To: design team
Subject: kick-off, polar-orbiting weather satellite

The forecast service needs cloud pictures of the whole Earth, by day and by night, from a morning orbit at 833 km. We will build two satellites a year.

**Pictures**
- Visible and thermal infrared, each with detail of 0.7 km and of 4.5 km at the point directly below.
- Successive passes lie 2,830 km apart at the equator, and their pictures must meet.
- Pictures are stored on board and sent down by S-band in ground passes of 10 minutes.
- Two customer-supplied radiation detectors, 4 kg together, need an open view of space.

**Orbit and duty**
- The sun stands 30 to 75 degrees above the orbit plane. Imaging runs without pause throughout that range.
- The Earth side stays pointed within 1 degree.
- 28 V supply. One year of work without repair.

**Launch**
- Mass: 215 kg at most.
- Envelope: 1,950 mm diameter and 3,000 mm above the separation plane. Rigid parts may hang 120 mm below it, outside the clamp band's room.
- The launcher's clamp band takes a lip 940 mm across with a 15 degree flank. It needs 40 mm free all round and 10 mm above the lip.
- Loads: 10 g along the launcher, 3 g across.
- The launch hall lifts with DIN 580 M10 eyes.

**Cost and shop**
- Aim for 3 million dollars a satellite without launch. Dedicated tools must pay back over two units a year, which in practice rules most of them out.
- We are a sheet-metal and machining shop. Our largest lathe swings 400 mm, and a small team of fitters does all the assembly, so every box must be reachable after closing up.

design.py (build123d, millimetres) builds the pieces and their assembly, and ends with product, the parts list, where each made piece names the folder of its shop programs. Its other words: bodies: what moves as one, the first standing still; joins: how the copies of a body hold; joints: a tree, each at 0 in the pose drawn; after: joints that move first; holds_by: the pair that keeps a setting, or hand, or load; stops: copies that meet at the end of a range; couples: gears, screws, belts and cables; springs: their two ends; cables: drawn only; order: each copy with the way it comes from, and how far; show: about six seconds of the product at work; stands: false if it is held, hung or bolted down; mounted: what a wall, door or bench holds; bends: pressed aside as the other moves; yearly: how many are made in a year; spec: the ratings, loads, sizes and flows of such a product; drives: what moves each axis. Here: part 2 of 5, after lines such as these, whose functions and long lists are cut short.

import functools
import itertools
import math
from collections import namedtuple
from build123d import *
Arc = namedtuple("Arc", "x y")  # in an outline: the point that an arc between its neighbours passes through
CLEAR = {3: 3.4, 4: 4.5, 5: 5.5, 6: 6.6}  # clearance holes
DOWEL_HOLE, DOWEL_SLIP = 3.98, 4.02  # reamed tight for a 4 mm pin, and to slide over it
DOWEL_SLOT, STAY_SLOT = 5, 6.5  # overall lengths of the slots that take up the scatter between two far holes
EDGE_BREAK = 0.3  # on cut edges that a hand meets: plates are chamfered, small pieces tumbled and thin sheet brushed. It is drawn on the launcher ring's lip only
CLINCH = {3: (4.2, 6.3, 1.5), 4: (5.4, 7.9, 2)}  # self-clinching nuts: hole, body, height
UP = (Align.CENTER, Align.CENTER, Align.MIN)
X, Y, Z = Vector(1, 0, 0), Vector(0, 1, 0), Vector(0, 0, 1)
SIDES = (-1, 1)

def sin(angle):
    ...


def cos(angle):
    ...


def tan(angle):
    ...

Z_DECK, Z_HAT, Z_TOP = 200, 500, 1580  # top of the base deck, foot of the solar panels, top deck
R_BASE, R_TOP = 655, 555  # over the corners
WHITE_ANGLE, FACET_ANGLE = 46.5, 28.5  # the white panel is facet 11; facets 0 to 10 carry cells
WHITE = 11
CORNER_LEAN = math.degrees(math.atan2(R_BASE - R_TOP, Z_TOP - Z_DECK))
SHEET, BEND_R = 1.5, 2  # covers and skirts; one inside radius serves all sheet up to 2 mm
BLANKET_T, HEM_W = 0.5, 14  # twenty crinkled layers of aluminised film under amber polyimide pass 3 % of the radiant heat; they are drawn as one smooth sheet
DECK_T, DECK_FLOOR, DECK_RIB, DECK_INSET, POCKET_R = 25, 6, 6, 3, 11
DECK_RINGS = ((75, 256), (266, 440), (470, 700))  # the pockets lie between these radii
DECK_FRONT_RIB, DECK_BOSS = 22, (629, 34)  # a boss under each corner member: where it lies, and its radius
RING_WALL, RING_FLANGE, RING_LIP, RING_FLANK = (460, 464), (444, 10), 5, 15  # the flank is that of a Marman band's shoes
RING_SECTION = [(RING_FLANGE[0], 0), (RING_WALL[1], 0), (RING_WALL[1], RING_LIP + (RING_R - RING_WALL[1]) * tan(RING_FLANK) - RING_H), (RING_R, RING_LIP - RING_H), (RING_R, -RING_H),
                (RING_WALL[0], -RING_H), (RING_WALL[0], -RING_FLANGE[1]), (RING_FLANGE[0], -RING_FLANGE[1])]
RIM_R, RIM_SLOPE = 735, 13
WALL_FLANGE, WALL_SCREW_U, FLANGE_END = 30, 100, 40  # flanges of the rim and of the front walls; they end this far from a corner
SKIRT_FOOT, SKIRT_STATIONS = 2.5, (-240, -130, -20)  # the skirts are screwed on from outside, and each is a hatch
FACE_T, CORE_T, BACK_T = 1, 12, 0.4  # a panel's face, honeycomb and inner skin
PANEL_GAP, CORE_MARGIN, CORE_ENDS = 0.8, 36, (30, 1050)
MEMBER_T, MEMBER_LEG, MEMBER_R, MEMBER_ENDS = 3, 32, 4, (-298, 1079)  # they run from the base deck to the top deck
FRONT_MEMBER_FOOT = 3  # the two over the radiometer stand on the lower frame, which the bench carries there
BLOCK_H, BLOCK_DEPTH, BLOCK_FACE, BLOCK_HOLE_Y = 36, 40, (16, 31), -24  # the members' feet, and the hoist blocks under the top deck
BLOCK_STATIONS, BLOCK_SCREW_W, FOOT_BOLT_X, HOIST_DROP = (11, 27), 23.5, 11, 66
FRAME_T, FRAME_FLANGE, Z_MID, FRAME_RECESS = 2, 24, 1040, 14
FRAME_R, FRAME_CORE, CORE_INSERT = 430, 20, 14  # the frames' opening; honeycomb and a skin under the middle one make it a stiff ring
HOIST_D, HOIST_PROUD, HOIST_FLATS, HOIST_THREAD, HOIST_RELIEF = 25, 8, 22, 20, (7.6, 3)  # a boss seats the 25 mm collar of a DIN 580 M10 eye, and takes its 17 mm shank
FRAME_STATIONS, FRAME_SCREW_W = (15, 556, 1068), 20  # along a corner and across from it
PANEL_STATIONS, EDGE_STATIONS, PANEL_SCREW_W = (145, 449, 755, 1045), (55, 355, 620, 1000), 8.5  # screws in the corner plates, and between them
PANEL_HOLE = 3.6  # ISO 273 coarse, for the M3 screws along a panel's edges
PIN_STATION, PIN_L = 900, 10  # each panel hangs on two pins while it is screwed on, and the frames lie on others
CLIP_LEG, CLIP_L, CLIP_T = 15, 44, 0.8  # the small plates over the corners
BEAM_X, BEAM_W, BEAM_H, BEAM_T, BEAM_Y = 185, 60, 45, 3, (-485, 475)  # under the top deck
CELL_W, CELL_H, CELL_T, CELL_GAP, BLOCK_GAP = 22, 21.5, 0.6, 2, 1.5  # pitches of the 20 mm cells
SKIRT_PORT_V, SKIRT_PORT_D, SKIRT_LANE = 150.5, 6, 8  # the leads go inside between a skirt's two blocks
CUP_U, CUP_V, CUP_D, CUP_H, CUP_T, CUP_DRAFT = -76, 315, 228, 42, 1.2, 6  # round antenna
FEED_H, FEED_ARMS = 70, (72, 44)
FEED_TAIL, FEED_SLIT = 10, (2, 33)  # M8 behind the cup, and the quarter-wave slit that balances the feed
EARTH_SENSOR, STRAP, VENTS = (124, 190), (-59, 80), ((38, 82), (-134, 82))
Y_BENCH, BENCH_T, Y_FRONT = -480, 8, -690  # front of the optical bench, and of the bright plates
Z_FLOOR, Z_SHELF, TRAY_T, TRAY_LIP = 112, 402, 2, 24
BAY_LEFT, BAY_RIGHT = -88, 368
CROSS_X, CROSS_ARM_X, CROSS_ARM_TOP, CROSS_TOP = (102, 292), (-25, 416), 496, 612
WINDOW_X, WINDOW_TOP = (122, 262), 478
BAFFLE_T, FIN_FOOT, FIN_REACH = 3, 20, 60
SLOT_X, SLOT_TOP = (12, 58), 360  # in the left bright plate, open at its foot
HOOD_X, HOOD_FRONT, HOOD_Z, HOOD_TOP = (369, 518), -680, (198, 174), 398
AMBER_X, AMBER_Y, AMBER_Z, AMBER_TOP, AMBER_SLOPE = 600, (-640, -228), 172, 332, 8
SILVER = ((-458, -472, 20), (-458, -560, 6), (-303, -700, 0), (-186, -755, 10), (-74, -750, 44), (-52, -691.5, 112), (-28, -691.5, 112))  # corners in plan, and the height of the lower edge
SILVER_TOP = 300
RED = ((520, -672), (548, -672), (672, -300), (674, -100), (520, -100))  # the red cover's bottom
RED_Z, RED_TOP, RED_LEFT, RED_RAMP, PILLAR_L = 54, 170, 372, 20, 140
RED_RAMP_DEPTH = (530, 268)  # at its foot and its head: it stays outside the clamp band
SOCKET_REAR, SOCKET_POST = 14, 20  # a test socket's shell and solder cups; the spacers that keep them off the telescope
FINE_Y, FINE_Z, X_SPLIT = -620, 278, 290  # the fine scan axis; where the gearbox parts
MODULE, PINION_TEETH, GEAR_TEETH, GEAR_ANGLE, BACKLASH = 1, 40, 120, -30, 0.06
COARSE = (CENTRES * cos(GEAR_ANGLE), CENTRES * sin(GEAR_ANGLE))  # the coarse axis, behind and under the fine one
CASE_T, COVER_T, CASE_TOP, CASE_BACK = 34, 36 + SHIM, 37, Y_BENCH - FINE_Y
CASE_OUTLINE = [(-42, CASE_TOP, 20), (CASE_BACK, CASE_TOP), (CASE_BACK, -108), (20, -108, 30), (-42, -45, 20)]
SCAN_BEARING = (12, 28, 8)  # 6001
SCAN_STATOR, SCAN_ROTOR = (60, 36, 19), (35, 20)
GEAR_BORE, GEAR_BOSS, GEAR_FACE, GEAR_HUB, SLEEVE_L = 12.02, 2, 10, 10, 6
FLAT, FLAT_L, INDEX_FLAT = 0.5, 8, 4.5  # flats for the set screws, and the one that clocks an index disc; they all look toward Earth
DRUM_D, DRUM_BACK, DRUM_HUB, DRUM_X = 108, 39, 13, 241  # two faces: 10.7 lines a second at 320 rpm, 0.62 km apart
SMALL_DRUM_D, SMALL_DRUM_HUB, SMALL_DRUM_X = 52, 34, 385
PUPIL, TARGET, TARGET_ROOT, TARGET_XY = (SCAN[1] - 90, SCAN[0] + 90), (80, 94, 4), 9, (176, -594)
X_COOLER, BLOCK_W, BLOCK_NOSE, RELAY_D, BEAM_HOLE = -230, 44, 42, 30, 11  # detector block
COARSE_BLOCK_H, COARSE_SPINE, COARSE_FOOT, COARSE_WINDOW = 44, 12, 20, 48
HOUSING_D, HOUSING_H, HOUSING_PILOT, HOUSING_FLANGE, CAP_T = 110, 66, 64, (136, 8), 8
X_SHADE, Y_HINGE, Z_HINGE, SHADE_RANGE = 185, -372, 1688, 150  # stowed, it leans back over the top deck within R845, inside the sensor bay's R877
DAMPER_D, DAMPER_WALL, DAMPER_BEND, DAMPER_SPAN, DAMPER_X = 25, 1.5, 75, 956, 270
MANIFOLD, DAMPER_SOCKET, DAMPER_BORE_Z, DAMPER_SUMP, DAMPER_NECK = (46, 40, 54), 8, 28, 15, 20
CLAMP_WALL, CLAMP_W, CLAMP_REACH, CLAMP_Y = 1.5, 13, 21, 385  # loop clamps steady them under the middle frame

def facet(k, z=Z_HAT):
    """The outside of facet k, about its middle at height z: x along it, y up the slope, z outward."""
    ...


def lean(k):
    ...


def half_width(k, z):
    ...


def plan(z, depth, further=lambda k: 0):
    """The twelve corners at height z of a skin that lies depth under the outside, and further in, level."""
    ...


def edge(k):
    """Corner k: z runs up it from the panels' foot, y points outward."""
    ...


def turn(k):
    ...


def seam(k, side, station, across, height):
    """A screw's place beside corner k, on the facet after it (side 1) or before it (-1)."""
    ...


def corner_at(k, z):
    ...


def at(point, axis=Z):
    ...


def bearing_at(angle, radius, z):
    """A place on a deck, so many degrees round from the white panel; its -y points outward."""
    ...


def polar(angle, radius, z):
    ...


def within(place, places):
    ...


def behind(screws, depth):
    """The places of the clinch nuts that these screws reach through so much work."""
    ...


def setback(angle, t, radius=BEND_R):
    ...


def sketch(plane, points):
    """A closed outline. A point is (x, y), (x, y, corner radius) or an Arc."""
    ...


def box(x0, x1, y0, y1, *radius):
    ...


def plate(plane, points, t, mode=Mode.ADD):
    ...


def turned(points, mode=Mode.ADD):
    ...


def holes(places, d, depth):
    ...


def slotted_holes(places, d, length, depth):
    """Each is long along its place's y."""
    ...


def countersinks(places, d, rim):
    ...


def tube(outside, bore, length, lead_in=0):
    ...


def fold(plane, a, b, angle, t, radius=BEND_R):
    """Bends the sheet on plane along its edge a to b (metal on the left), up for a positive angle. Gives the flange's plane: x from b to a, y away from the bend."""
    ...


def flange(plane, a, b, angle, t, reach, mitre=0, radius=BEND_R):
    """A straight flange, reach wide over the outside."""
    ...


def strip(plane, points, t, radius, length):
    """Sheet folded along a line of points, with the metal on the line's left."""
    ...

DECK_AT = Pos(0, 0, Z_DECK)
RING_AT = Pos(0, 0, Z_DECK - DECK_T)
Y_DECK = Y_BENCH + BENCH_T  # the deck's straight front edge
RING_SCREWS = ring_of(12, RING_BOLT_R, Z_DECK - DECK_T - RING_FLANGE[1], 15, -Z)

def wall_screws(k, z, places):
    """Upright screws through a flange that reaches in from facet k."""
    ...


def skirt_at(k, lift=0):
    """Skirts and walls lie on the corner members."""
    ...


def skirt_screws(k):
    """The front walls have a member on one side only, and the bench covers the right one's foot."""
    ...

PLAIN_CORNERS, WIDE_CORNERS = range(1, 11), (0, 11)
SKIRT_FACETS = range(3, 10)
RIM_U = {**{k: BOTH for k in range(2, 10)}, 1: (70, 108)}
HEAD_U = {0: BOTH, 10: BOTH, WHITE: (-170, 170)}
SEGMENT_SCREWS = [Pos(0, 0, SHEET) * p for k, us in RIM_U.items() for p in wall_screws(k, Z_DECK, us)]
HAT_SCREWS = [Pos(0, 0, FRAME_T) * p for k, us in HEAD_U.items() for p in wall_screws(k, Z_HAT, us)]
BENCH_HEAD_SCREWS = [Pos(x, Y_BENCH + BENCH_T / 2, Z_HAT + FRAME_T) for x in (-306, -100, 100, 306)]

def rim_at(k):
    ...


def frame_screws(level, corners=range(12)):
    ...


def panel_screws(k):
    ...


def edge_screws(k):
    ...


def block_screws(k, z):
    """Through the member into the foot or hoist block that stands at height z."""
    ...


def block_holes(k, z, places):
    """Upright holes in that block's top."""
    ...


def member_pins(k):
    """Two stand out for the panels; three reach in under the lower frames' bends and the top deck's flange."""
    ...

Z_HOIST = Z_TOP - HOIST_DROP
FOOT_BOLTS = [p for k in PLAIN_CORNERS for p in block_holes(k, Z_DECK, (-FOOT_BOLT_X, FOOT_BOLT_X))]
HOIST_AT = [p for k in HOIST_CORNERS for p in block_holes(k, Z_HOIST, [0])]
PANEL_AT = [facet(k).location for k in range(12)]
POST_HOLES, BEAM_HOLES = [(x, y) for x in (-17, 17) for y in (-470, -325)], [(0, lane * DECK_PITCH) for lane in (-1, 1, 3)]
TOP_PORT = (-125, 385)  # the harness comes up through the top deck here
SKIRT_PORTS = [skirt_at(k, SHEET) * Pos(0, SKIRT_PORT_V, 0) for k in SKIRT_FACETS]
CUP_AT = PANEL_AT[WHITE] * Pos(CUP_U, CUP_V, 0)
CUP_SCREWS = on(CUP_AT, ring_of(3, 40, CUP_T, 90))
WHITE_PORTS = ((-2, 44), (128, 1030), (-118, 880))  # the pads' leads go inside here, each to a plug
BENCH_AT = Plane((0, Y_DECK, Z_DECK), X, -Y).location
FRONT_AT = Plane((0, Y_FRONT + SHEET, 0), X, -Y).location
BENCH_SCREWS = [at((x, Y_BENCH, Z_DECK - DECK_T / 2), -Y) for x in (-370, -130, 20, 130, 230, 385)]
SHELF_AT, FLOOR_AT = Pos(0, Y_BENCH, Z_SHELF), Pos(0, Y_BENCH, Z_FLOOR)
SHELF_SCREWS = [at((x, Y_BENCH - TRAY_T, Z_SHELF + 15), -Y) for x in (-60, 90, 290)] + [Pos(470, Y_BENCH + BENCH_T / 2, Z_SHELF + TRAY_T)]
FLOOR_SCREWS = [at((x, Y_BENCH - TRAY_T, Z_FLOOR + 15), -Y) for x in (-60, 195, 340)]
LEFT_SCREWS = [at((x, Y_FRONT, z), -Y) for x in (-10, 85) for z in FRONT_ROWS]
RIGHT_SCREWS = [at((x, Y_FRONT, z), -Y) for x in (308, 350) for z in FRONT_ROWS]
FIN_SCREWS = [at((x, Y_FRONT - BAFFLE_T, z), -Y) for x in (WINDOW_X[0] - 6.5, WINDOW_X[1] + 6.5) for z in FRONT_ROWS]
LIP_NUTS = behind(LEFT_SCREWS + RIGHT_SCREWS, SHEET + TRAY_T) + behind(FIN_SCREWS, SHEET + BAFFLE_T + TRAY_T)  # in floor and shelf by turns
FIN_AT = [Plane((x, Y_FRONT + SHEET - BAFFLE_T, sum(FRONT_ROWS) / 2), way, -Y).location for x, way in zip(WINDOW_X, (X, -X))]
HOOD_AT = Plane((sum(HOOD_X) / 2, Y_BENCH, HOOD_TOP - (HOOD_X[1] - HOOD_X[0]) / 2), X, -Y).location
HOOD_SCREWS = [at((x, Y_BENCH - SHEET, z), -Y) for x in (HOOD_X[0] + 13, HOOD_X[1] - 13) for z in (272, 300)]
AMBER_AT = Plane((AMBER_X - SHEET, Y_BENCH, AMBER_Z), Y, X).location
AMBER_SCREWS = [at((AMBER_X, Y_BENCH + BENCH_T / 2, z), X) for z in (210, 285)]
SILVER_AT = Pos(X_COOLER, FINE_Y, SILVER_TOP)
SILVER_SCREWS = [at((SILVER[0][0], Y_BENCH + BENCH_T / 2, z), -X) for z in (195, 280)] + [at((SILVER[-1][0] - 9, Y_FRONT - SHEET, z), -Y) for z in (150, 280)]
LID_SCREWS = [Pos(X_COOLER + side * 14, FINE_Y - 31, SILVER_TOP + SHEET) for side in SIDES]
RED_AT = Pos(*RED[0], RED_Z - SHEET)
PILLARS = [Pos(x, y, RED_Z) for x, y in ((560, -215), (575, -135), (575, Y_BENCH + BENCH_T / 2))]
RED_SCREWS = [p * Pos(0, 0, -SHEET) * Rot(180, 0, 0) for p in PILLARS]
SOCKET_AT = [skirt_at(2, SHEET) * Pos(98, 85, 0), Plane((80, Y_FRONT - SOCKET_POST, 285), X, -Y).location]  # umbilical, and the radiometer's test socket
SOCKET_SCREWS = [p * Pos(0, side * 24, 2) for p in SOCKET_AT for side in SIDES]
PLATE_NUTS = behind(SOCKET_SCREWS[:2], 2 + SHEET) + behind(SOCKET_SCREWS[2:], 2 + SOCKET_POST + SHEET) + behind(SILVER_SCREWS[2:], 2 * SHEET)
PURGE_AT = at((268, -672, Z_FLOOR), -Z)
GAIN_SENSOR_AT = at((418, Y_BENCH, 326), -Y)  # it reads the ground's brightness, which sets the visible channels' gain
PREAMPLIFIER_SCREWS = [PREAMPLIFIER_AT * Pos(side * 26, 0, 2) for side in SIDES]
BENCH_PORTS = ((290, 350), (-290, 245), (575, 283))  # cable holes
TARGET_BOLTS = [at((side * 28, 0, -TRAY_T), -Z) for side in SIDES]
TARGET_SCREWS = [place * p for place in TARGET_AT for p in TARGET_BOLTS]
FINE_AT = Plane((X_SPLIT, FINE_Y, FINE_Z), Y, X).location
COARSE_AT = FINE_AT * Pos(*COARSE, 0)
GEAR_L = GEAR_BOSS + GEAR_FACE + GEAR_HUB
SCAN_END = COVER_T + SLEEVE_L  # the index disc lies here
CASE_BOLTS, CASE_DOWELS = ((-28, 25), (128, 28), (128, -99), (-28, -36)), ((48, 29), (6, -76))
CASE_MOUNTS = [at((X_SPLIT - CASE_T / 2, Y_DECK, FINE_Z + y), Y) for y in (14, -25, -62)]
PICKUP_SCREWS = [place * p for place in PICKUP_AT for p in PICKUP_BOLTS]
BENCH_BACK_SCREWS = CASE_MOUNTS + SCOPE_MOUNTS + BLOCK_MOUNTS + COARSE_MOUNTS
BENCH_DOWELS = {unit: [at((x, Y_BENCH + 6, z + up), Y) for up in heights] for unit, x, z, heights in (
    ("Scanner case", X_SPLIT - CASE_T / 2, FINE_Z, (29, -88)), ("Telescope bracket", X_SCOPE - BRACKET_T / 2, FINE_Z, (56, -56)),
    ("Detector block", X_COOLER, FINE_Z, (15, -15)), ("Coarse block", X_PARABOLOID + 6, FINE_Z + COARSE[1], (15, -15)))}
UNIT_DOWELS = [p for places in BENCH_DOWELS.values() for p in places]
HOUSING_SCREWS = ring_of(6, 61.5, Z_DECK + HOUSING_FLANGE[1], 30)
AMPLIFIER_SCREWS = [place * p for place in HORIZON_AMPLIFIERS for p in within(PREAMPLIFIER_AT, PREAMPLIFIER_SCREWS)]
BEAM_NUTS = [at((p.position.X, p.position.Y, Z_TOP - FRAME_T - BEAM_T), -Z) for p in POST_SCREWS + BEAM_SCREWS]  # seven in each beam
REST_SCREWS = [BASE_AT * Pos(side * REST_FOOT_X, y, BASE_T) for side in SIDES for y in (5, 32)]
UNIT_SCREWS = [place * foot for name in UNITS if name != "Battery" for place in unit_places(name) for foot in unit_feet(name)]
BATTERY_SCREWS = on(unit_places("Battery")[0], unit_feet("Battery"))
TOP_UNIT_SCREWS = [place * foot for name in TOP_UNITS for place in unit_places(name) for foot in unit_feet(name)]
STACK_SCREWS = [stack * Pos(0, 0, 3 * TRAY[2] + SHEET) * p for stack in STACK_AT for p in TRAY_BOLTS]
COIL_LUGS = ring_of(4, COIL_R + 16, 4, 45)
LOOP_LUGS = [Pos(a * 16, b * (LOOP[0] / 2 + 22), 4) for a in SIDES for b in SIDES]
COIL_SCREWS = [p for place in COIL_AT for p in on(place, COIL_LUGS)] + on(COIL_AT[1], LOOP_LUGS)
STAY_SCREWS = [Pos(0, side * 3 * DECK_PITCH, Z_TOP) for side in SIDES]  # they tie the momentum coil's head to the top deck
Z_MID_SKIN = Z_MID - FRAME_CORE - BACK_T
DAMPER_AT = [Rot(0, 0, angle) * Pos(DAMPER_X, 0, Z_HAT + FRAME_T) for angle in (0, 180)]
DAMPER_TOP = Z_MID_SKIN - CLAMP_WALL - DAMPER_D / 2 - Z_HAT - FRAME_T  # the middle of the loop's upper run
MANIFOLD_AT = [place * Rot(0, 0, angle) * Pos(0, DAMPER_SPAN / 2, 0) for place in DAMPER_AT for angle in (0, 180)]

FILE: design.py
MANIFOLD_PORT = at((-MANIFOLD[0] / 2, 0, DAMPER_BORE_Z), -X)
CROSS_TUBE_L = DAMPER_SPAN - MANIFOLD[1] + 2 * DAMPER_SOCKET
CROSS_TUBE_AT = at((0, -CROSS_TUBE_L / 2, DAMPER_BORE_Z), Y)
DAMPER_BOLTS = [Pos(side * 17.5, side * 14, MANIFOLD[2]) for side in SIDES]
DAMPER_SCREWS = [place * p for place in MANIFOLD_AT for p in DAMPER_BOLTS]
TUBE_CLAMP_AT = [place * Pos(0, side * CLAMP_Y, DAMPER_TOP) for place in DAMPER_AT for side in SIDES]
CLAMP_BOLT = at((CLAMP_REACH, 0, DAMPER_D / 2), -Z)
CLAMP_SCREWS = [place * CLAMP_BOLT for place in TUBE_CLAMP_AT]
INSERT_AT = behind(CLAMP_SCREWS, CLAMP_WALL + BACK_T)
FRAME_NUTS = {name: [at((p.position.X, p.position.Y, z), -Z) for p in screws] for name, z, screws in (
    ("Lower frame", Z_HAT, COIL_SCREWS[:4] + DAMPER_SCREWS), ("Middle frame", Z_MID, COIL_SCREWS[4:]), ("Top deck", Z_TOP - FRAME_T, TOP_UNIT_SCREWS + REST_SCREWS))}
HARNESS_R, RISER_R, RISER_ANGLE, Z_OVER_UNITS = 125, 412, -160.5, 440  # the laced ring on the deck, and its branch to the top
TIE_AT = [bearing_at(angle, HARNESS_R + 14, Z_DECK) for angle in (78, 112, -72, -112)]
GUIDE_AT = [bearing_at(RISER_ANGLE, RISER_R, z) for z in (Z_HAT, Z_MID_SKIN)]
WHIP_AT = [bearing_at(angle, 560, Z_DECK - DECK_FLOOR) * Rot(180, 0, 0) for angle in (160, -160)]
ROLL_SENSOR_AT = Pos(polar(-66, 570, Z_DECK - DECK_FLOOR)) * Rot(180, 0, 0)  # under the deck, where it sees the horizon past the base
LIMB = 62  # degrees from nadir, at 833 km
UNDER_BOLTS = [Pos(side * 19, 0, 3) for side in SIDES]
UNDER_SCREWS = [place * p for place in (*WHIP_AT, ROLL_SENSOR_AT) for p in UNDER_BOLTS]
SEPARATION_AT = [bearing_at(angle, 420, Z_DECK - DECK_FLOOR) * Rot(180, 0, 0) for angle in (127, -127)]  # inside the ring, clear of the band
DECK_BLANKET_AT = RING_AT * Pos(0, 0, -BLANKET_T)


# ================================================================ structure
def deck_outline(margin=0):
    corners, y = plan(Z_DECK, DECK_INSET + margin), Y_DECK + margin
    (x0, y0), (x1, y1) = corners[:2]
    front = x0 + (x1 - x0) * (y - y0) / (y1 - y0)
    return [(front, y), *corners[1:11], (-front, y)]


def make_base_deck():
    """Flat on top, with radial and ring ribs underneath."""
    with BuildPart() as part:
        underside = Plane.XY.offset(-DECK_T)
        plate(underside, deck_outline(), DECK_T)
        with BuildSketch(underside) as pockets:
            for inner, outer in DECK_RINGS[::-1]:
                Circle(outer)
                Circle(inner, mode=Mode.SUBTRACT)
            Polygon(*plan(Z_DECK, DECK_INSET + DECK_RIB), align=None, mode=Mode.INTERSECT)
            with Locations((0, Y_DECK + DECK_FRONT_RIB)):
                Rectangle(2 * R_BASE, R_BASE, align=(Align.CENTER, Align.MAX), mode=Mode.SUBTRACT)
            for k in range(12):
                Rectangle(DECK_RIB, 2 * R_BASE, rotation=WHITE_ANGLE / 2 + k * FACET_ANGLE, align=(Align.CENTER, Align.MAX), mode=Mode.SUBTRACT)
            with Locations(*(polar(WHITE_ANGLE / 2 + k * FACET_ANGLE, DECK_BOSS[0], 0) for k in PLAIN_CORNERS)):
                Circle(DECK_BOSS[1], mode=Mode.SUBTRACT)
        extrude([face.fillet_2d(POCKET_R, face.vertices()) for face in pockets.sketch.faces() if face.area > 5000], amount=DECK_T - DECK_FLOOR, dir=Z, mode=Mode.SUBTRACT)
        holes([Pos()], HOUSING_PILOT + 0.2, DECK_T)
        for d, places in ((3, AMPLIFIER_SCREWS), (4, SEGMENT_SCREWS + UNIT_SCREWS + BATTERY_SCREWS + STACK_SCREWS + UNDER_SCREWS + PILLARS[:2]), (5, HOUSING_SCREWS), (6, RING_SCREWS + FOOT_BOLTS),
                          (10.2, [*WHIP_AT, ROLL_SENSOR_AT]), (12, SEPARATION_AT)):
            holes([Pos(p.position.X, p.position.Y, 0) for p in places], d, DECK_T)
        holes(within(DECK_AT, BENCH_SCREWS), 5, BENCH_T + 15)
    return part.part


def blanket_holes(places, d):
    holes([Pos(p.position.X, p.position.Y, BLANKET_T) for p in places], d, BLANKET_T)


def make_inner_deck_blanket():
    """Taped to every rib inside the ring; its film is perforated, so that it does not billow toward the wheel."""
    with BuildPart() as part:
        tube(2 * RING_FLANGE[0] - 2, HOUSING_PILOT + 12, BLANKET_T)
        blanket_holes(SEPARATION_AT, 30)
    return part.part


def make_outer_deck_blanket():
    with BuildPart() as part:
        plate(Plane.XY, deck_outline(1), BLANKET_T)
        blanket_holes([Pos()], 2 * RING_WALL[1] + 2)
        blanket_holes([*WHIP_AT, ROLL_SENSOR_AT], 64)
        blanket_holes(PILLARS[:2], 12)
    return part.part


def make_separation_ring():
    with BuildPart() as part:
        revolve(sketch(Plane.XZ, RING_SECTION), Axis.Z)
        chamfer(part.edges().filter_by(GeomType.CIRCLE).group_by(SortBy.RADIUS)[-1], EDGE_BREAK)
        holes(within(RING_AT, RING_SCREWS), CLEAR[6], RING_FLANGE[1])
    return part.part


def rim_segment(start, tip, k):
    """Its flange lies on the deck between the members' feet; it slopes away outside, from start along the facet, and its outer edge begins at tip."""
    end, apothem = half_width(k, Z_DECK) - 0.6, facet(k, Z_DECK).origin.dot(facet(k).x_dir.cross(Z))
    first, last = max(start, FLANGE_END - end), end - FLANGE_END
    with BuildPart() as part:
        plate(Plane.XY, box(first, last, -1, WALL_FLANGE), SHEET)
        slope = fold(Plane.XY, (first, -1), (last, -1), -RIM_SLOPE, SHEET)
        far = RIM_R * sin(FACET_ANGLE / 2) - 0.6
        outer = [(last - u, (math.sqrt(RIM_R ** 2 - u ** 2) - apothem - 2) / cos(RIM_SLOPE)) for u in (tip or -far, (far + (tip or -far)) / 2, far)]
        ear = [(last - first, 1), (last - start, 1)] * (first > start)
        plate(slope, [(last - end, 1), (0, 1), (0, 0), (last - first, 0), *ear, outer[0], Arc(*outer[1]), outer[2]], SHEET)
        holes(within(rim_at(k), [Pos(0, 0, SHEET) * p for p in wall_screws(k, Z_DECK, RIM_U[k])]), CLEAR[4], SHEET)
    return part.part


def make_rim_segment():
    return rim_segment(0.6 - half_width(2, Z_DECK), None, 2)


def make_rim_end():
    return rim_segment(54, -30, 1)


def skirt_top(k):
    return (Z_HAT - Z_DECK) / cos(lean(k))


def skirt_edge(k, v, side):
    return side * (half_width(k, Z_DECK + v * cos(lean(k))) - PANEL_GAP), v


def skirt(k, extra=()):
    """A flat cover of the equipment bay, which braces its two members."""
    with BuildPart() as part:
        plate(Plane.XY, [skirt_edge(k, v, side) for v, side in ((SKIRT_FOOT, -1), (SKIRT_FOOT, 1), (skirt_top(k), 1), (skirt_top(k), -1))], SHEET)
        for places, d in ((skirt_screws(k), CLEAR[4]), *extra):
            holes(within(skirt_at(k), places), d, 10)
    return part.part


def make_skirt():
    return skirt(SKIRT_FACETS[0], [(SKIRT_PORTS[:1], SKIRT_PORT_D)])


def make_umbilical_skirt():
    return skirt(2, [(SOCKET_AT[:1], 18), (SOCKET_SCREWS[:2], CLINCH[3][0])])


BAY_EDGE, BAY_R, BAY_HEAD = 48, 80, 8  # the blanket's edge on facet 1
CORNER_PORT = skirt_at(1, SHEET + BLANKET_T) * Pos(-70, 85, 0)
OVER_SHELF, OVER_LID, OVER_WINDOW = Z_SHELF + TRAY_T + 2 - Z_DECK, SILVER_TOP + SHEET + 2 - Z_DECK, WINDOW_TOP + 4 - Z_DECK
BEHIND_BENCH = 64  # the side walls come down to the deck from here to their members


def make_bay_skirt():
    return skirt(1, [([CORNER_PORT], 10)])


def wall_outline(k, top):
    """The three walls over the radiometer. The front one is cut away behind the scanner's window, so that only black is near the beam."""
    if k == WHITE:
        steps = [skirt_edge(k, OVER_WINDOW, 1), (60, OVER_WINDOW, 3), (60, OVER_SHELF), (BAY_LEFT - 2, OVER_SHELF, 3), (BAY_LEFT - 2, OVER_LID), skirt_edge(k, OVER_LID, -1)]
    else:
        side, over = (1, OVER_SHELF) if k == 0 else (-1, OVER_LID)
        steps = [skirt_edge(k, SKIRT_FOOT, side), (side * BEHIND_BENCH, SKIRT_FOOT), (side * BEHIND_BENCH, over, 3), skirt_edge(k, over, -side)][::side]
    return [skirt_edge(k, top, 1), *steps, skirt_edge(k, top, -1)]


def wall(k):
    """Its flange is screwed under the lower frame."""
    slope, half = lean(k), half_width(k, Z_HAT) - FLANGE_END
    top = skirt_top(k) - (SHEET - FACE_T) * tan(slope) - setback(90 - slope, SHEET)
    with BuildPart() as part:
        plate(Plane.XY, wall_outline(k, top), SHEET)
        flange(Plane.XY, (half, top), (-half, top), slope - 90, SHEET, WALL_FLANGE + SHEET - FACE_T)
        holes(within(skirt_at(k), wall_screws(k, Z_HAT, HEAD_U[k])), CLINCH[4][0], SHEET)
        for place in within(skirt_at(k), skirt_screws(k)):
            holes([place], CLEAR[4], SHEET)
    return part.part


def make_right_wall():
    return wall(0)


def make_left_wall():
    return wall(10)


def make_front_wall():
    return wall(WHITE)

def blanket(k, outline, ports=()):
    """Taped to its wall, with a hole round each screw's head."""
    with BuildPart() as part:
        plate(Plane.XY, outline, BLANKET_T)
        for place in within(skirt_at(k, SHEET), [*(p * Pos(0, 0, BLANKET_T) for p in skirt_screws(k)[:len(SKIRT_STATIONS)]), *ports]):
            holes([place], 10, BLANKET_T)
    return part.part


def make_corner_blanket():
    top = skirt_top(1) - BAY_HEAD
    return blanket(1, [skirt_edge(1, SKIRT_FOOT, -1), (BAY_EDGE, SKIRT_FOOT), (BAY_EDGE, top, BAY_R), skirt_edge(1, top, -1)], [CORNER_PORT])


def make_blanket_hem():
    """Binds the corner blanket's free edge."""
    top, end = skirt_top(1) - BAY_HEAD, BAY_EDGE - BAY_R - HEM_W
    inner = [(end, top - HEM_W), (BAY_EDGE - HEM_W, top - HEM_W, BAY_R - HEM_W), (BAY_EDGE - HEM_W, SKIRT_FOOT)]
    with BuildPart() as part:
        plate(Plane.XY, [(BAY_EDGE, SKIRT_FOOT), (BAY_EDGE, top, BAY_R), (end, top), *inner], BLANKET_T)
    return part.part


def make_right_blanket():
    return blanket(0, wall_outline(0, skirt_top(0)))


def make_left_blanket():
    return blanket(10, wall_outline(10, skirt_top(10)))


def make_front_blanket():
    return blanket(WHITE, wall_outline(WHITE, skirt_top(WHITE)))


def frame(z, way, level, lugs=False):
    """A twelve-sided web at height z with flanges turned up (way 1) or down, all round or only as lugs at the corners."""
    bend = lambda k: way * 90 + lean(k)
    corners = [Vector(*p) for p in plan(z, FACE_T + MEMBER_T, lambda k: setback(bend(k), FRAME_T))]
    web, outline, spans = Plane.XY.offset(0 if way > 0 else -FRAME_T), [], []
    for k in range(12):
        a, b = corners[k], corners[(k + 1) % 12]
        along = (b - a).normalized()
        inward = Z.cross(along) * FRAME_RECESS
        lug = MEMBER_LEG - 3
        outline.append((a.X, a.Y))
        if lugs:
            outline += [tuple(a + along * lug)[:2], (*tuple(a + along * lug + inward)[:2], 4), (*tuple(b - along * lug + inward)[:2], 4), tuple(b - along * lug)[:2]]
            spans += [(k, a + along * 2, a + along * lug), (k, b - along * lug, b - along * 2)]
        else:
            spans.append((k, a + along * 2, b - along * 2))
    plate(web, outline, FRAME_T)
    for k, a, b in spans:
        flange(web, tuple(a)[:2], tuple(b)[:2], bend(k), FRAME_T, FRAME_FLANGE)
    holes(within(Pos(0, 0, z), frame_screws(level)), CLINCH[3][0], MEMBER_T + FRAME_T)


def make_lower_frame():
    with BuildPart() as part:
        frame(Z_HAT, 1, 0)
        holes([Pos(0, 0, FRAME_T)], 2 * FRAME_R, FRAME_T)
        holes(within(Pos(0, 0, Z_HAT), HAT_SCREWS + BENCH_HEAD_SCREWS), CLEAR[4], FRAME_T)
        holes([Pos(p.position.X, p.position.Y, FRAME_T) for p in COIL_LUGS + DAMPER_SCREWS], CLINCH[4][0], FRAME_T)
    return part.part


def make_middle_frame():
    with BuildPart() as part:
        frame(Z_MID, 1, 1, lugs=True)
        holes([Pos(0, 0, FRAME_T)], 2 * FRAME_R, FRAME_T)
        holes([Pos(p.position.X, p.position.Y, FRAME_T) for p in COIL_LUGS + LOOP_LUGS], CLINCH[4][0], FRAME_T)
    return part.part


def frame_layer(t, *openings):
    """Lies under the middle frame's web, inside its lugs."""
    with BuildPart() as part:
        plate(Plane.XY, plan(Z_MID, FACE_T + MEMBER_T, lambda k: setback(90 + lean(k), FRAME_T) + FRAME_RECESS + 1), t)
        for places, d in (([Pos()], 2 * FRAME_R), *openings):
            holes([Pos(p.position.X, p.position.Y, t) for p in places], d, t)
    return part.part


def make_frame_core():
    return frame_layer(FRAME_CORE, (FRAME_NUTS["Middle frame"], 12), (INSERT_AT, CORE_INSERT + 0.1))


def make_frame_skin():
    return frame_layer(BACK_T, (INSERT_AT, CLEAR[4]))


def make_top_deck():
    with BuildPart() as part:
        frame(Z_TOP, -1, 2)
        holes([Pos(p.position.X, p.position.Y, 0) for p in BEAM_NUTS], CLEAR[4], FRAME_T)
        slotted_holes(within(Pos(0, 0, Z_TOP), STAY_SCREWS), CLEAR[4], STAY_SLOT, FRAME_T)
        holes([Pos(p.position.X, p.position.Y, 0) for p in TOP_UNIT_SCREWS + REST_SCREWS], CLINCH[4][0], FRAME_T)
        holes([Pos(p.position.X, p.position.Y, 0) for p in HOIST_AT], HOIST_D + 1, FRAME_T)
        holes([Pos(*TOP_PORT, 0)], 28, FRAME_T)
    return part.part


def make_deck_beam():
    with BuildPart() as part:
        strip(Plane.XZ.offset(-BEAM_Y[1]), [(BEAM_W / 2, -BEAM_H), (BEAM_W / 2, 0), (-BEAM_W / 2, 0), (-BEAM_W / 2, -BEAM_H)], BEAM_T, MEMBER_R, BEAM_Y[1] - BEAM_Y[0])
        holes([Pos(x, y, 0) for x, y in POST_HOLES + BEAM_HOLES], CLINCH[4][0], BEAM_T)
    return part.part


def vee(k, height, leg):
    """The two legs beside corner k, height above the outside, from right to left."""
    half = turn(k) / 2
    return [(side * leg * cos(half) + abs(side) * side * height * sin(half), (height * cos(half) - leg * sin(half)) if side else height / cos(half)) for side in (1, 0, -1)]


def corner_member(k, foot):
    local = lambda places: within(edge(k).location, places)
    beside = lambda stations, across: local([seam(k, side, s, across, -FACE_T) for side in SIDES for s in stations])
    with BuildPart() as part:
        strip(Plane.XY.offset(foot), vee(k, -FACE_T, MEMBER_LEG), MEMBER_T, MEMBER_R, MEMBER_ENDS[1] - foot)
        sunk = {3: beside(FRAME_STATIONS, FRAME_SCREW_W)}
        if k in PLAIN_CORNERS:
            sunk[4] = local(block_screws(k, Z_DECK) + block_screws(k, Z_HOIST))
            holes(beside(SKIRT_STATIONS, FRAME_SCREW_W), 4, MEMBER_T)
        for d, places in sunk.items():
            holes(places, CLEAR[d], MEMBER_T)
            countersinks(places, CLEAR[d], round(2.25 * d + 0.05, 1))
        holes(beside(PANEL_STATIONS + EDGE_STATIONS, PANEL_SCREW_W), 3, MEMBER_T)
        holes(local(member_pins(k)), DOWEL_HOLE, PIN_L)
    return part.part


def make_corner_member():
    return corner_member(1, MEMBER_ENDS[0])


def make_front_member():
    return corner_member(0, FRONT_MEMBER_FOOT)


def block_section():
    """Fits inside a member, clear of its bend and of the panel screws' tips."""
    (nose, near), (half, far) = (vee(1, -FACE_T - MEMBER_T, leg)[0] for leg in BLOCK_FACE)
    return [(nose, near), (-nose, near), (-half, far), (-half, -BLOCK_DEPTH), (half, -BLOCK_DEPTH), (half, far)]


def corner_block(z, d, places):
    """Leans as the member does, and has level ends."""
    level = Plane((0, 0, 0), X, (0, sin(CORNER_LEAN), cos(CORNER_LEAN)))
    with BuildPart() as part:
        plate(Plane.XY, block_section(), 2 * BLOCK_H)
        split(bisect_by=level, keep=Keep.TOP)
        split(bisect_by=level.offset(BLOCK_H), keep=Keep.BOTTOM)
        holes(within(corner_at(1, z), block_holes(1, z, places)), d, BLOCK_H)
        holes(within(corner_at(1, z), block_screws(1, z)), 4, MEMBER_T + 12)
    return part.part


def make_member_foot():
    return corner_block(Z_DECK, CLEAR[6], (-FOOT_BOLT_X, FOOT_BOLT_X))


def make_hoist_block():
    return corner_block(Z_HOIST, 10, [0])


HOIST_L = HOIST_DROP - BLOCK_H + HOIST_PROUD
BOSS_FLAT = (HOIST_FLATS / 2, HOIST_L - HOIST_PROUD + 1, HOIST_L)


def make_hoist_boss():
    """Screwed down on its block through the top deck, and locked with compound; the lifting eye is tightened on its face."""
    (root, width), (half, low, _) = HOIST_RELIEF, BOSS_FLAT
    with BuildPart() as part:
        turned([(0, -HOIST_THREAD), (10, -HOIST_THREAD, 1), (10, -width), (root, -width), (root, 0), (HOIST_D, 0), (HOIST_D, HOIST_L, 0.5), (0, HOIST_L)])
        holes([Pos(0, 0, HOIST_L)], 10, HOIST_THREAD + 4)
        with Locations(*(Pos(side * HOIST_FLATS, 0, low) for side in SIDES)):
            Box(2 * half, HOIST_D, HOIST_PROUD, align=UP, mode=Mode.SUBTRACT)
    return part.part


def corner_plate(k):
    with BuildPart() as part:
        strip(Plane.XY.offset(-CLIP_L / 2), vee(k, CLIP_T, CLIP_LEG), CLIP_T, 1, CLIP_L)
        holes(within(edge(k).location, [seam(k, side, 0, PANEL_SCREW_W, CLIP_T) for side in SIDES]), CLEAR[3], CLIP_T)
    return part.part


def make_corner_plate():
    return corner_plate(1)


def make_front_plate():
    return corner_plate(0)


# ================================================================ panels and antenna
def panel_outline(k, margin, ends):
    foot, head = (half_width(k, Z_HAT + v * cos(lean(k))) - margin for v in ends)
    return [(-foot, ends[0]), (foot, ends[0]), (head, ends[1]), (-head, ends[1])]


def panel_face(k):
    plate(Plane.XY.offset(-FACE_T), panel_outline(k, PANEL_GAP, (1, (Z_TOP - Z_HAT) / cos(lean(k)) - 0.5)), FACE_T)
    holes(within(PANEL_AT[k], panel_screws(k) + edge_screws(k)), PANEL_HOLE, CLIP_T + FACE_T)
    holes(within(PANEL_AT[k], [member_pins(k)[1], member_pins((k + 1) % 12)[0]]), CLEAR[4], PIN_L)


def make_solar_panel():
    with BuildPart() as part:
        panel_face(1)
    return part.part


def make_white_panel():
    with BuildPart() as part:
        panel_face(WHITE)
        holes(within(PANEL_AT[WHITE], CUP_SCREWS), CLINCH[3][0], CUP_T + FACE_T)
        holes([Pos(CUP_U, CUP_V, 0)], 8.5, FACE_T)
        holes([Pos(u, v, 0) for u, v in VENTS], 8, FACE_T)
        holes([Pos(u, v, 0) for u, v in WHITE_PORTS], 10, FACE_T)
    return part.part


def panel_layer(k, depth, t):
    with BuildPart() as part:
        plate(Plane.XY.offset(-depth - t), [(*p, 8) for p in panel_outline(k, CORE_MARGIN, CORE_ENDS)], t)
        if k == WHITE:
            holes([Pos(CUP_U, CUP_V, 0)], 110, 20)
            holes([Pos(u, v, 0) for u, v in VENTS], 8, 20)
            holes([Pos(u, v, 0) for u, v in WHITE_PORTS], 10, 20)
    return part.part


def make_solar_core():
    return panel_layer(1, FACE_T, CORE_T)


def make_solar_back():
    return panel_layer(1, FACE_T + CORE_T, BACK_T)


def make_white_core():
    return panel_layer(WHITE, FACE_T, CORE_T)


def make_white_back():
    return panel_layer(WHITE, FACE_T + CORE_T, BACK_T)


def make_cell_block(columns, rows, pitch=(CELL_W, CELL_H), gap=CELL_GAP):
    """Columns of glass-covered cells, joined at their feet and heads by turns, so that all lie in series. A strap behind them brings both ends to one edge."""
    width, length = pitch[0], rows * pitch[1]
    with BuildPart() as part:
        with BuildSketch():
            with Locations((0, length / 2)):
                Rectangle(columns * width - gap, length)
                with Locations(*((width * (i + 1 - columns / 2), CELL_GAP * (-1) ** i) for i in range(columns - 1))):
                    Rectangle(gap, length, mode=Mode.SUBTRACT)
        extrude(amount=CELL_T)
    return part.part


def spun(radius, height, slope, t, corner_r, brim=0):
    """A flat-bottomed cone of sheet, radius at its mouth, its wall slope degrees off the axis."""
    foot, mitre = radius - height * tan(slope), t * tan((90 - slope) / 2)
    mouth = [(radius, height), (radius - t * cos(slope), height + t * sin(slope))]
    if brim:
        mouth = [(radius, height, corner_r), (radius + brim, height), (radius + brim, height + t), (radius - mitre, height + t, corner_r + t)]
    revolve(sketch(Plane.XZ, [(0, 0), (foot, 0, corner_r + t), *mouth, (foot - mitre, t, corner_r), (0, t)]), Axis.Z)


def make_antenna_cup():
    with BuildPart() as part:
        spun(CUP_D / 2, CUP_H, CUP_DRAFT, CUP_T, 5)
        holes([Pos(0, 0, CUP_T)], 8.5, CUP_T)
        holes(within(CUP_AT, CUP_SCREWS), CLEAR[3], CUP_T)
    return part.part


def make_feed_post():
    """The coaxial line runs up its bore; each side of the slit carries half of the cross, and the line's core goes to one of them."""
    width, length = FEED_SLIT
    with BuildPart() as part:
        turned([(4, -FEED_TAIL), (8, -FEED_TAIL, 0.8), (8, FEED_H + 2), (4, FEED_H + 2)])
        with BuildSketch(Plane.YZ):
            with Locations((0, FEED_H + 2)):
                SlotOverall(2 * length, width, rotation=90)
        extrude(amount=5, both=True, mode=Mode.SUBTRACT)
    return part.part


def make_feed_collar():
    return make_sleeve(16, 8.1, 4)


def make_feed_cross():
    """Half of the cross: a long and a short arm, which turn the wave."""
    with BuildPart() as part:
        with BuildSketch():
            SlotOverall(FEED_ARMS[0], 3, rotation=45)
            SlotOverall(FEED_ARMS[1], 4, rotation=135)
            Circle(6.5)
            Circle(4.05, mode=Mode.SUBTRACT)
            with Locations((0, FEED_SLIT[0] / 2)):
                Rectangle(FEED_ARMS[0], FEED_ARMS[0], align=(Align.CENTER, Align.MAX), mode=Mode.SUBTRACT)
        extrude(amount=1)
    return part.part


def make_pad(width, height, t):
    with BuildPart() as part:
        plate(Plane.XY, box(-width / 2, width / 2, -height / 2, height / 2, 3), t)
    return part.part


def make_earth_strap():
    return make_pad(56, 11, 1)


# ================================================================ sensor bay
def make_bench():
    """Carries the radiometer, and the front of the lower frame."""
    left, low, step = SILVER[0][0] + SHEET, Z_DECK - DECK_T, RED_Z + PILLAR_L
    outline = [(left, low), (BAY_LEFT, low, 8), (BAY_LEFT, Z_FLOOR), (BAY_RIGHT - 2, Z_FLOOR), (BAY_RIGHT - 2, AMBER_Z, 8), (552, AMBER_Z), (552, step, 8), (AMBER_X - SHEET, step), (AMBER_X - SHEET, SILVER_TOP),
               (HOOD_X[1], SILVER_TOP, 8), (HOOD_X[1], Z_SHELF), (315, Z_SHELF, 8), (315, Z_HAT), (-315, Z_HAT), (-315, SILVER_TOP, 8), (left, SILVER_TOP)]
    with BuildPart() as part:
        plate(Plane.XY, [(p[0], p[1] - Z_DECK, *p[2:]) for p in outline], BENCH_T)
        holes(within(BENCH_AT, BENCH_SCREWS + BENCH_BACK_SCREWS), CLEAR[5], BENCH_T)
        holes([Pos(x, z - Z_DECK, BENCH_T) for x, z in BENCH_PORTS], 14, BENCH_T)
        holes(within(BENCH_AT, [p * Pos(0, 0, 2) for p in UNIT_DOWELS]), DOWEL_SLIP, BENCH_T)
        holes(within(BENCH_AT, [GAIN_SENSOR_AT]), 12, BENCH_T)
        holes(within(BENCH_AT, SHELF_SCREWS[:3] + FLOOR_SCREWS), 4, 12)
        holes(within(BENCH_AT, HOOD_SCREWS + PREAMPLIFIER_SCREWS), 3, 12)
        holes(within(BENCH_AT, BENCH_HEAD_SCREWS + SHELF_SCREWS[3:] + [PILLARS[2] * at((0, 0, PILLAR_L - FRAME_T), -Z)]), 4, 14)
        holes(within(BENCH_AT, AMBER_SCREWS + SILVER_SCREWS[:2]), 3, 11.5)
    return part.part


def bay_tray(outline, back_span, lip_angle):
    """Shelf or floor of the radiometer: a flange at the bench, and a lip on each side of the scan slot."""
    inset = setback(90, TRAY_T)
    front, left, right = Y_FRONT + SHEET - Y_BENCH + inset, BAY_LEFT + 4, BAY_RIGHT - 4
    slot = [(WINDOW_X[0] + 2, front), (WINDOW_X[0] + 2, front + 80, 10), (WINDOW_X[1] - 2, front + 80, 10), (WINDOW_X[1] - 2, front)]
    plate(Plane.XY, [(left, front), *slot, (right, front), *outline, (left, -inset)], TRAY_T)
    flange(Plane.XY, (back_span, -inset), (left, -inset), 90, TRAY_T, TRAY_LIP)
    for a, b in ((left, WINDOW_X[0] + 2), (WINDOW_X[1] - 2, right)):
        flange(Plane.XY, (a, front), (b, front), lip_angle, TRAY_T, TRAY_LIP)


def make_shelf():
    inset = setback(90, TRAY_T)
    with BuildPart() as part:
        bay_tray([(BAY_RIGHT - 4, -190, 4), (HOOD_X[1], -190, 20), (630, 80, 10), (540, 80), (440, 10), (325, 10), (325, -inset)], 310, -90)
        holes(within(SHELF_AT, SHELF_SCREWS), CLEAR[4], TRAY_T)
        holes(within(SHELF_AT, TARGET_SCREWS[2:]), CLEAR[3], TRAY_T)
        holes(within(SHELF_AT, LIP_NUTS[1::2]), CLINCH[3][0], TRAY_T)
    return part.part


def make_bay_floor():
    with BuildPart() as part:
        bay_tray([(BAY_RIGHT - 4, -setback(90, TRAY_T))], BAY_RIGHT - 4, 90)
        holes(within(FLOOR_AT, FLOOR_SCREWS), CLEAR[4], TRAY_T)
        holes(within(FLOOR_AT, TARGET_SCREWS[:2]), CLEAR[3], TRAY_T)
        holes(within(FLOOR_AT, LIP_NUTS[::2]), CLINCH[3][0], TRAY_T)
        holes(within(FLOOR_AT, [PURGE_AT]), CLINCH[4][0], TRAY_T)
    return part.part


def make_reference_target():
    """Thick enough to have one temperature, which its thermistor reads."""
    width, reach, t = TARGET
    with BuildPart() as part:
        plate(Plane.XY, box(-width / 2, width / 2, -reach, TARGET_ROOT, 3), t)
        holes(TARGET_BOLTS, 3, TRAY_T + t)
    return part.part


def front_at(x):
    return FRONT_AT * Pos(x, Z_FLOOR, 0)


def front_outline(x, points):
    return [Arc(p[0] - x, p[1] - Z_FLOOR) if isinstance(p, Arc) else (p[0] - x, p[1] - Z_FLOOR, *p[2:]) for p in points]


def make_left_plate():
    x, top, low = BAY_LEFT + setback(90, SHEET), Z_SHELF + TRAY_T, SILVER_TOP + SHEET + 1
    with BuildPart() as part:
        plate(Plane.XY, front_outline(BAY_LEFT, box(x, CROSS_X[0] - 0.5, Z_FLOOR, top)), SHEET)
        flange(Plane.XY, *front_outline(BAY_LEFT, [(x, top), (x, low)]), -90, SHEET, 88)
        plate(Plane.XY, front_outline(BAY_LEFT, box(*SLOT_X, Z_FLOOR - 5, SLOT_TOP, 2)), SHEET, Mode.SUBTRACT)
        place = front_at(BAY_LEFT)
        holes(within(place, LEFT_SCREWS), CLEAR[3], SHEET)
        holes(within(place, PLATE_NUTS[2:]), CLINCH[3][0], SHEET)
        holes(within(place, SOCKET_AT[1:]), 18, SOCKET_POST + SHEET)
    return part.part


def make_right_plate():
    x = BAY_RIGHT - setback(90, SHEET)
    with BuildPart() as part:
        plate(Plane.XY, front_outline(BAY_RIGHT, box(CROSS_X[1] + 0.5, x, Z_FLOOR, Z_SHELF + TRAY_T)), SHEET)
        flange(Plane.XY, *front_outline(BAY_RIGHT, [(x, Z_FLOOR), (x, HOOD_Z[0] - 1)]), -90, SHEET, Y_BENCH - Y_FRONT - 1)
        holes(within(front_at(BAY_RIGHT), RIGHT_SCREWS), CLEAR[3], SHEET)
    return part.part


def make_baffle():
    """The black cross round the fine scanner's window; its arched head keeps the sun out of the slot."""
    (left, right), (arm_left, arm_right), arm = CROSS_X, CROSS_ARM_X, Z_SHELF + TRAY_T + 0.5
    window = [(WINDOW_X[0], Z_FLOOR), (WINDOW_X[0], WINDOW_TOP, 6), (WINDOW_X[1], WINDOW_TOP, 6), (WINDOW_X[1], Z_FLOOR)]
    outline = [(left, Z_FLOOR), *window, (right, Z_FLOOR), (right, arm), (arm_right, arm), (arm_right, CROSS_ARM_TOP), (right - 6, CROSS_ARM_TOP), (right - 6, CROSS_TOP - 18), (262, CROSS_TOP - 14),
               Arc(215, CROSS_TOP), (150, CROSS_TOP - 22), (left, 536), (left, CROSS_ARM_TOP), (arm_left, CROSS_ARM_TOP), (arm_left, arm), (left, arm)]
    with BuildPart() as part:
        plate(Plane.XY, front_outline(X_SHADE, outline), BAFFLE_T)
        plate(Plane.XY, front_outline(X_SHADE, box(127, 137, CROSS_ARM_TOP + 2, 542, 3)), BAFFLE_T, Mode.SUBTRACT)
        holes(within(front_at(X_SHADE), FIN_SCREWS), CLEAR[3], SHEET + BAFFLE_T)
    return part.part


def make_fin():
    half, root = (Z_SHELF - Z_FLOOR) / 2 - 2, setback(90, SHEET) - FIN_FOOT
    with BuildPart() as part:
        plate(Plane.XY, box(root, 0, -half, half), SHEET)
        blade = fold(Plane.XY, (root, half), (root, -half), 90, SHEET)
        scallops = [(half + side * along, reach) for side in SIDES for along, reach in ((half, 16), (95, 24), (68, FIN_REACH - 4), (42, 26))[::-side]]
        plate(blade, [(0, 0), *scallops[:4], Arc(half, 16), *scallops[4:], (2 * half, 0)], SHEET)
        holes(within(FIN_AT[0], FIN_SCREWS[:2]), CLEAR[3], SHEET)
    return part.part


HOOD_R, HOOD_SPAN = (HOOD_X[1] - HOOD_X[0]) / 2, (setback(90, SHEET), Y_BENCH - HOOD_FRONT)
HOOD_FEET = (HOOD_Z[0] - HOOD_TOP + HOOD_R, HOOD_Z[1] + setback(90, SHEET) - HOOD_TOP + HOOD_R)
HOOD_AXIS = (HOOD_AT.inverse() * COARSE_AT).position


def make_hood():
    """The arch over the coarse scanner."""
    (back, front), (left, right), axis = HOOD_SPAN, HOOD_FEET, HOOD_AXIS
    with BuildPart() as part:
        side = Plane((HOOD_R, 0, 0), Z, -X)  # its x runs forward, its y upward
        plate(side, box(back, front, right, 0), SHEET)
        flange(side, (back, right), (front, right), 90, SHEET, 46)
        flange(side, (back, -12), (back, -64), 90, SHEET, 22)
        other = fold(side, (front, 0), (back, 0), 180, SHEET, HOOD_R - SHEET)
        plate(other, box(0, front - back, 0, -left), SHEET)
        flange(other, (0, 64), (0, 12), 90, SHEET, 22)
        holes([at((HOOD_R, axis.Y, axis.Z), X)], COARSE_WINDOW, SHEET)
        holes([at((-HOOD_R, axis.Y, axis.Z), -X)], 16, SHEET)
        plate(other, box(0, axis.Z - back, -axis.Y - 8, -axis.Y + 8), SHEET, Mode.SUBTRACT)
        holes(within(HOOD_AT, HOOD_SCREWS), CLEAR[3], SHEET)
    return part.part


def make_hood_blanket():
    """Over the hood's right side, up to its crown."""
    back, front = HOOD_SPAN
    with BuildPart() as part:
        side = Plane((HOOD_R + BLANKET_T, 0, 0), Z, -X)
        plate(side, box(back, front, HOOD_FEET[1], 0), BLANKET_T)
        fold(side, (front, 0), (back, 0), 90, BLANKET_T, HOOD_R)
        holes([at((HOOD_R + BLANKET_T, HOOD_AXIS.Y, HOOD_AXIS.Z), X)], COARSE_WINDOW, BLANKET_T)
    return part.part


def amber_sheet(lift, t, hole):
    """Side, front and roof over the coarse telescope."""
    front, back = AMBER_Y[0] - Y_BENCH + setback(90, SHEET), AMBER_Y[1] - Y_BENCH
    high = AMBER_TOP - AMBER_Z - setback(90, SHEET)
    low, flat = high - (back - front) * tan(AMBER_SLOPE), AMBER_X - HOOD_X[1] - 1 - setback(90, SHEET)
    side, length = Plane.XY.offset(lift), (back - front - 16) / cos(AMBER_SLOPE)
    with BuildPart() as part:
        plate(side, [(front, 0), (back, 0), (back, low), (front, high)], t)
        plate(fold(side, (front, high), (front, 0), -90, t, BEND_R + lift), box(0, high, 0, flat), t)
        roof = fold(side, (back, low), (front + 16, high - 16 * tan(AMBER_SLOPE)), -90, t, BEND_R + lift)
        plate(roof, [(0, 0), (length, 0), (length, 6), (length - 170, flat), (-16, flat), (-16, 2), (0, 2)], t)
        holes(within(AMBER_AT, [p * Pos(0, 0, BLANKET_T) for p in AMBER_SCREWS]), hole, SHEET + BLANKET_T)
    return part.part


def make_amber_cover():
    return amber_sheet(0, SHEET, CLEAR[3])


def make_amber_blanket():
    return amber_sheet(SHEET, BLANKET_T, 8)


def make_silver_housing():
    """Shields the detector cooler, which looks out of its open lower end; it is polished, and radiates no more than foil."""
    points = [Vector(x - X_COOLER, y - FINE_Y) for x, y, _ in SILVER]
    ways = [(b - a).normalized() for a, b in zip(points, points[1:])]
    bends = [math.copysign(a.get_angle(b), a.cross(b).Z) for a, b in zip(ways, ways[1:])]
    backs = [0, *(setback(angle, SHEET * (angle > 0)) for angle in bends), 0]
    with BuildPart() as part:
        side = Plane(points[0], -Z, ways[0].cross(Z)).offset(-SHEET)  # its x runs down, its y along the wall
        for i, (a, b) in enumerate(zip(points, points[1:])):
            length, first, last = (b - a).length - backs[i] - backs[i + 1], SILVER_TOP - SILVER[i][2], SILVER_TOP - SILVER[i + 1][2]
            plate(side, [(0, 0), (first, 0), (last, length), (0, length)], SHEET)
            if i < len(bends):
                side = fold(side, (last, length), (0, length), -bends[i], SHEET)
        holes(within(SILVER_AT, SILVER_SCREWS), CLEAR[3], SHEET)
    return part.part


def make_silver_lid():
    outline = [(SILVER[0][0], Y_BENCH - 1), *(p[:2] for p in SILVER[1:5]), (SILVER[5][0] - 1, Y_FRONT - 1), (BAY_LEFT - 1, Y_FRONT - 1), (BAY_LEFT - 1, Y_BENCH - 1)]
    with BuildPart() as part:
        plate(Plane.XY, [(x - X_COOLER, y - FINE_Y) for x, y in outline], SHEET)
        holes(within(SILVER_AT, LID_SCREWS), CLEAR[3], SHEET)
    return part.part

def make_red_cover():
    """Guards the coarse channel on the ground, and comes off before launch."""
    corners = [(x - RED[0][0], y - RED[0][1]) for x, y in RED]
    high, run = RED_TOP - RED_Z + SHEET - setback(90, SHEET), RED[0][0] - RED_LEFT
    with BuildPart() as part:
        plate(Plane.XY, corners, SHEET)
        front = fold(Plane.XY, corners[0], corners[1], 90, SHEET)
        plate(front, box(0, corners[1][0], 0, high), SHEET)
        for a, b in zip(corners[1:4], corners[2:]):
            step = (Vector(*b) - Vector(*a)).normalized() * 0.5
            flange(Plane.XY, tuple(Vector(*a) + step)[:2], tuple(Vector(*b) - step)[:2], 90, SHEET, RED_TOP - RED_Z + SHEET)
        (foot, head), slope = RED_RAMP_DEPTH, run / cos(RED_RAMP) - 1
        ramp = fold(Plane.XY, (0, foot), (0, 0), RED_RAMP, SHEET)
        plate(ramp, [(0, 0), (foot, 0), (head, slope), (0, slope)], SHEET)
        cheek, up = fold(ramp, (0, slope), (0, 1), 90, SHEET), Vector(sin(RED_RAMP), cos(RED_RAMP))
        plate(cheek, [(0, 0), (slope - 1, 0), tuple(X * (slope - 1) + up * (high - slope * sin(RED_RAMP)))[:2], tuple(up * (high - 0.3))[:2]], SHEET)
        holes(within(RED_AT, RED_SCREWS), CLEAR[4], SHEET)
    return part.part


# ================================================================ radiometer
def bearing_seats(face, way):
    """Seats for the two 6001 bearings (H7) in the gearbox's face at z = face."""
    _, outside, width = SCAN_BEARING
    places = [at((x, y, face), Z * way) for x, y in ((0, 0), COARSE)]
    holes(places, outside, width)
    countersinks(places, outside, outside + 1)
    holes(places, 24, max(CASE_T, COVER_T))


def dowel_holes(place, unit):
    holes(within(place, BENCH_DOWELS[unit]), DOWEL_HOLE, 14)


def make_scanner_case():
    with BuildPart() as part:
        plate(Plane.XY.offset(-CASE_T), CASE_OUTLINE, CASE_T)
        bearing_seats(-CASE_T, -1)
        holes([Pos()], SCAN_STATOR[0] + 0.05, SCAN_STATOR[2])
        holes([Pos()], SCAN_STATOR[0] - 6, SCAN_STATOR[2] + 3)
        holes([Pos(x, y, 0) for x, y in CASE_BOLTS], 4, 14)
        holes([Pos(x, y, 0) for x, y in CASE_DOWELS], DOWEL_HOLE, 8)
        holes(within(FINE_AT, CASE_MOUNTS), 5, BENCH_T + 15)
        dowel_holes(FINE_AT, "Scanner case")
    return part.part


def make_scanner_cover():
    with BuildPart() as part:
        plate(Plane.XY, CASE_OUTLINE, COVER_T)
        with BuildSketch() as room:
            Circle(MODULE * PINION_TEETH / 2 + 4)
            with Locations(COARSE):
                Circle(MODULE * GEAR_TEETH / 2 + 3)
        extrude(room.sketch, amount=GEAR_L + 1, mode=Mode.SUBTRACT)
        plate(Plane.XY, box(-4.5, 4.5, 0, CASE_TOP), 4, Mode.SUBTRACT)  # the motor's leads leave its end face here
        bearing_seats(COVER_T, 1)
        bolts = [Pos(x, y, COVER_T) for x, y in CASE_BOLTS]
        holes(bolts, CLEAR[4], COVER_T)
        holes(bolts, 8, 16)
        holes([at((x, y, 0), -Z) for x, y in CASE_DOWELS], DOWEL_SLIP, 7)
        holes(within(FINE_AT, PICKUP_SCREWS), 3, 13)
    return part.part


THREAD_END, COARSE_END = SCAN_END + 9, SMALL_DRUM_X - X_SPLIT + 20
GEAR_FLAT, DRUM_FLAT = ((6 - FLAT, z - FLAT_L / 2, z + FLAT_L / 2) for z in (GEAR_L - GEAR_HUB / 2, -CASE_T - 2 - DRUM_HUB / 2))
FINE_FLATS, COARSE_FLATS = (GEAR_FLAT, DRUM_FLAT, (INDEX_FLAT, SCAN_END - 0.5, THREAD_END)), (GEAR_FLAT, (INDEX_FLAT, SCAN_END - 0.5, COARSE_END))


def flats(stations):
    """Each is (how far from the axis, from z, to z), on the -x side."""
    for radius, start, end in stations:
        plate(Plane.XY.offset(start), box(-2 * radius, -radius, -radius, radius), end - start, Mode.SUBTRACT)


def keyed_bore(d, flat):
    """In a sketch: the hole for a shaft that has such a flat."""
    half = math.sqrt(d ** 2 / 4 - flat ** 2)
    add(sketch(Plane.XY, [(-flat, -half), Arc(d / 2, 0), (-flat, half)]), mode=Mode.SUBTRACT)


def make_fine_shaft():
    """6001 seats; the M12 x 1 nut clamps bearings, rotor and pinion against the collar."""
    collar = -CASE_T - 2
    nose = collar - DRUM_HUB - 8
    with BuildPart() as part:
        turned([(0, nose), (11.98, nose, 0.5), (11.98, collar), (16, collar), (16, -CASE_T), (12, -CASE_T), (12, THREAD_END, 0.8), (0, THREAD_END)])
        flats(FINE_FLATS)
    return part.part


def make_coarse_shaft():
    with BuildPart() as part:
        turned([(0, -CASE_T - 4), (16, -CASE_T - 4, 0.5), (16, -CASE_T), (12, -CASE_T), (12, THREAD_END - 1), (9.98, THREAD_END), (9.98, COARSE_END, 0.5), (0, COARSE_END)])
        flats(COARSE_FLATS)
    return part.part
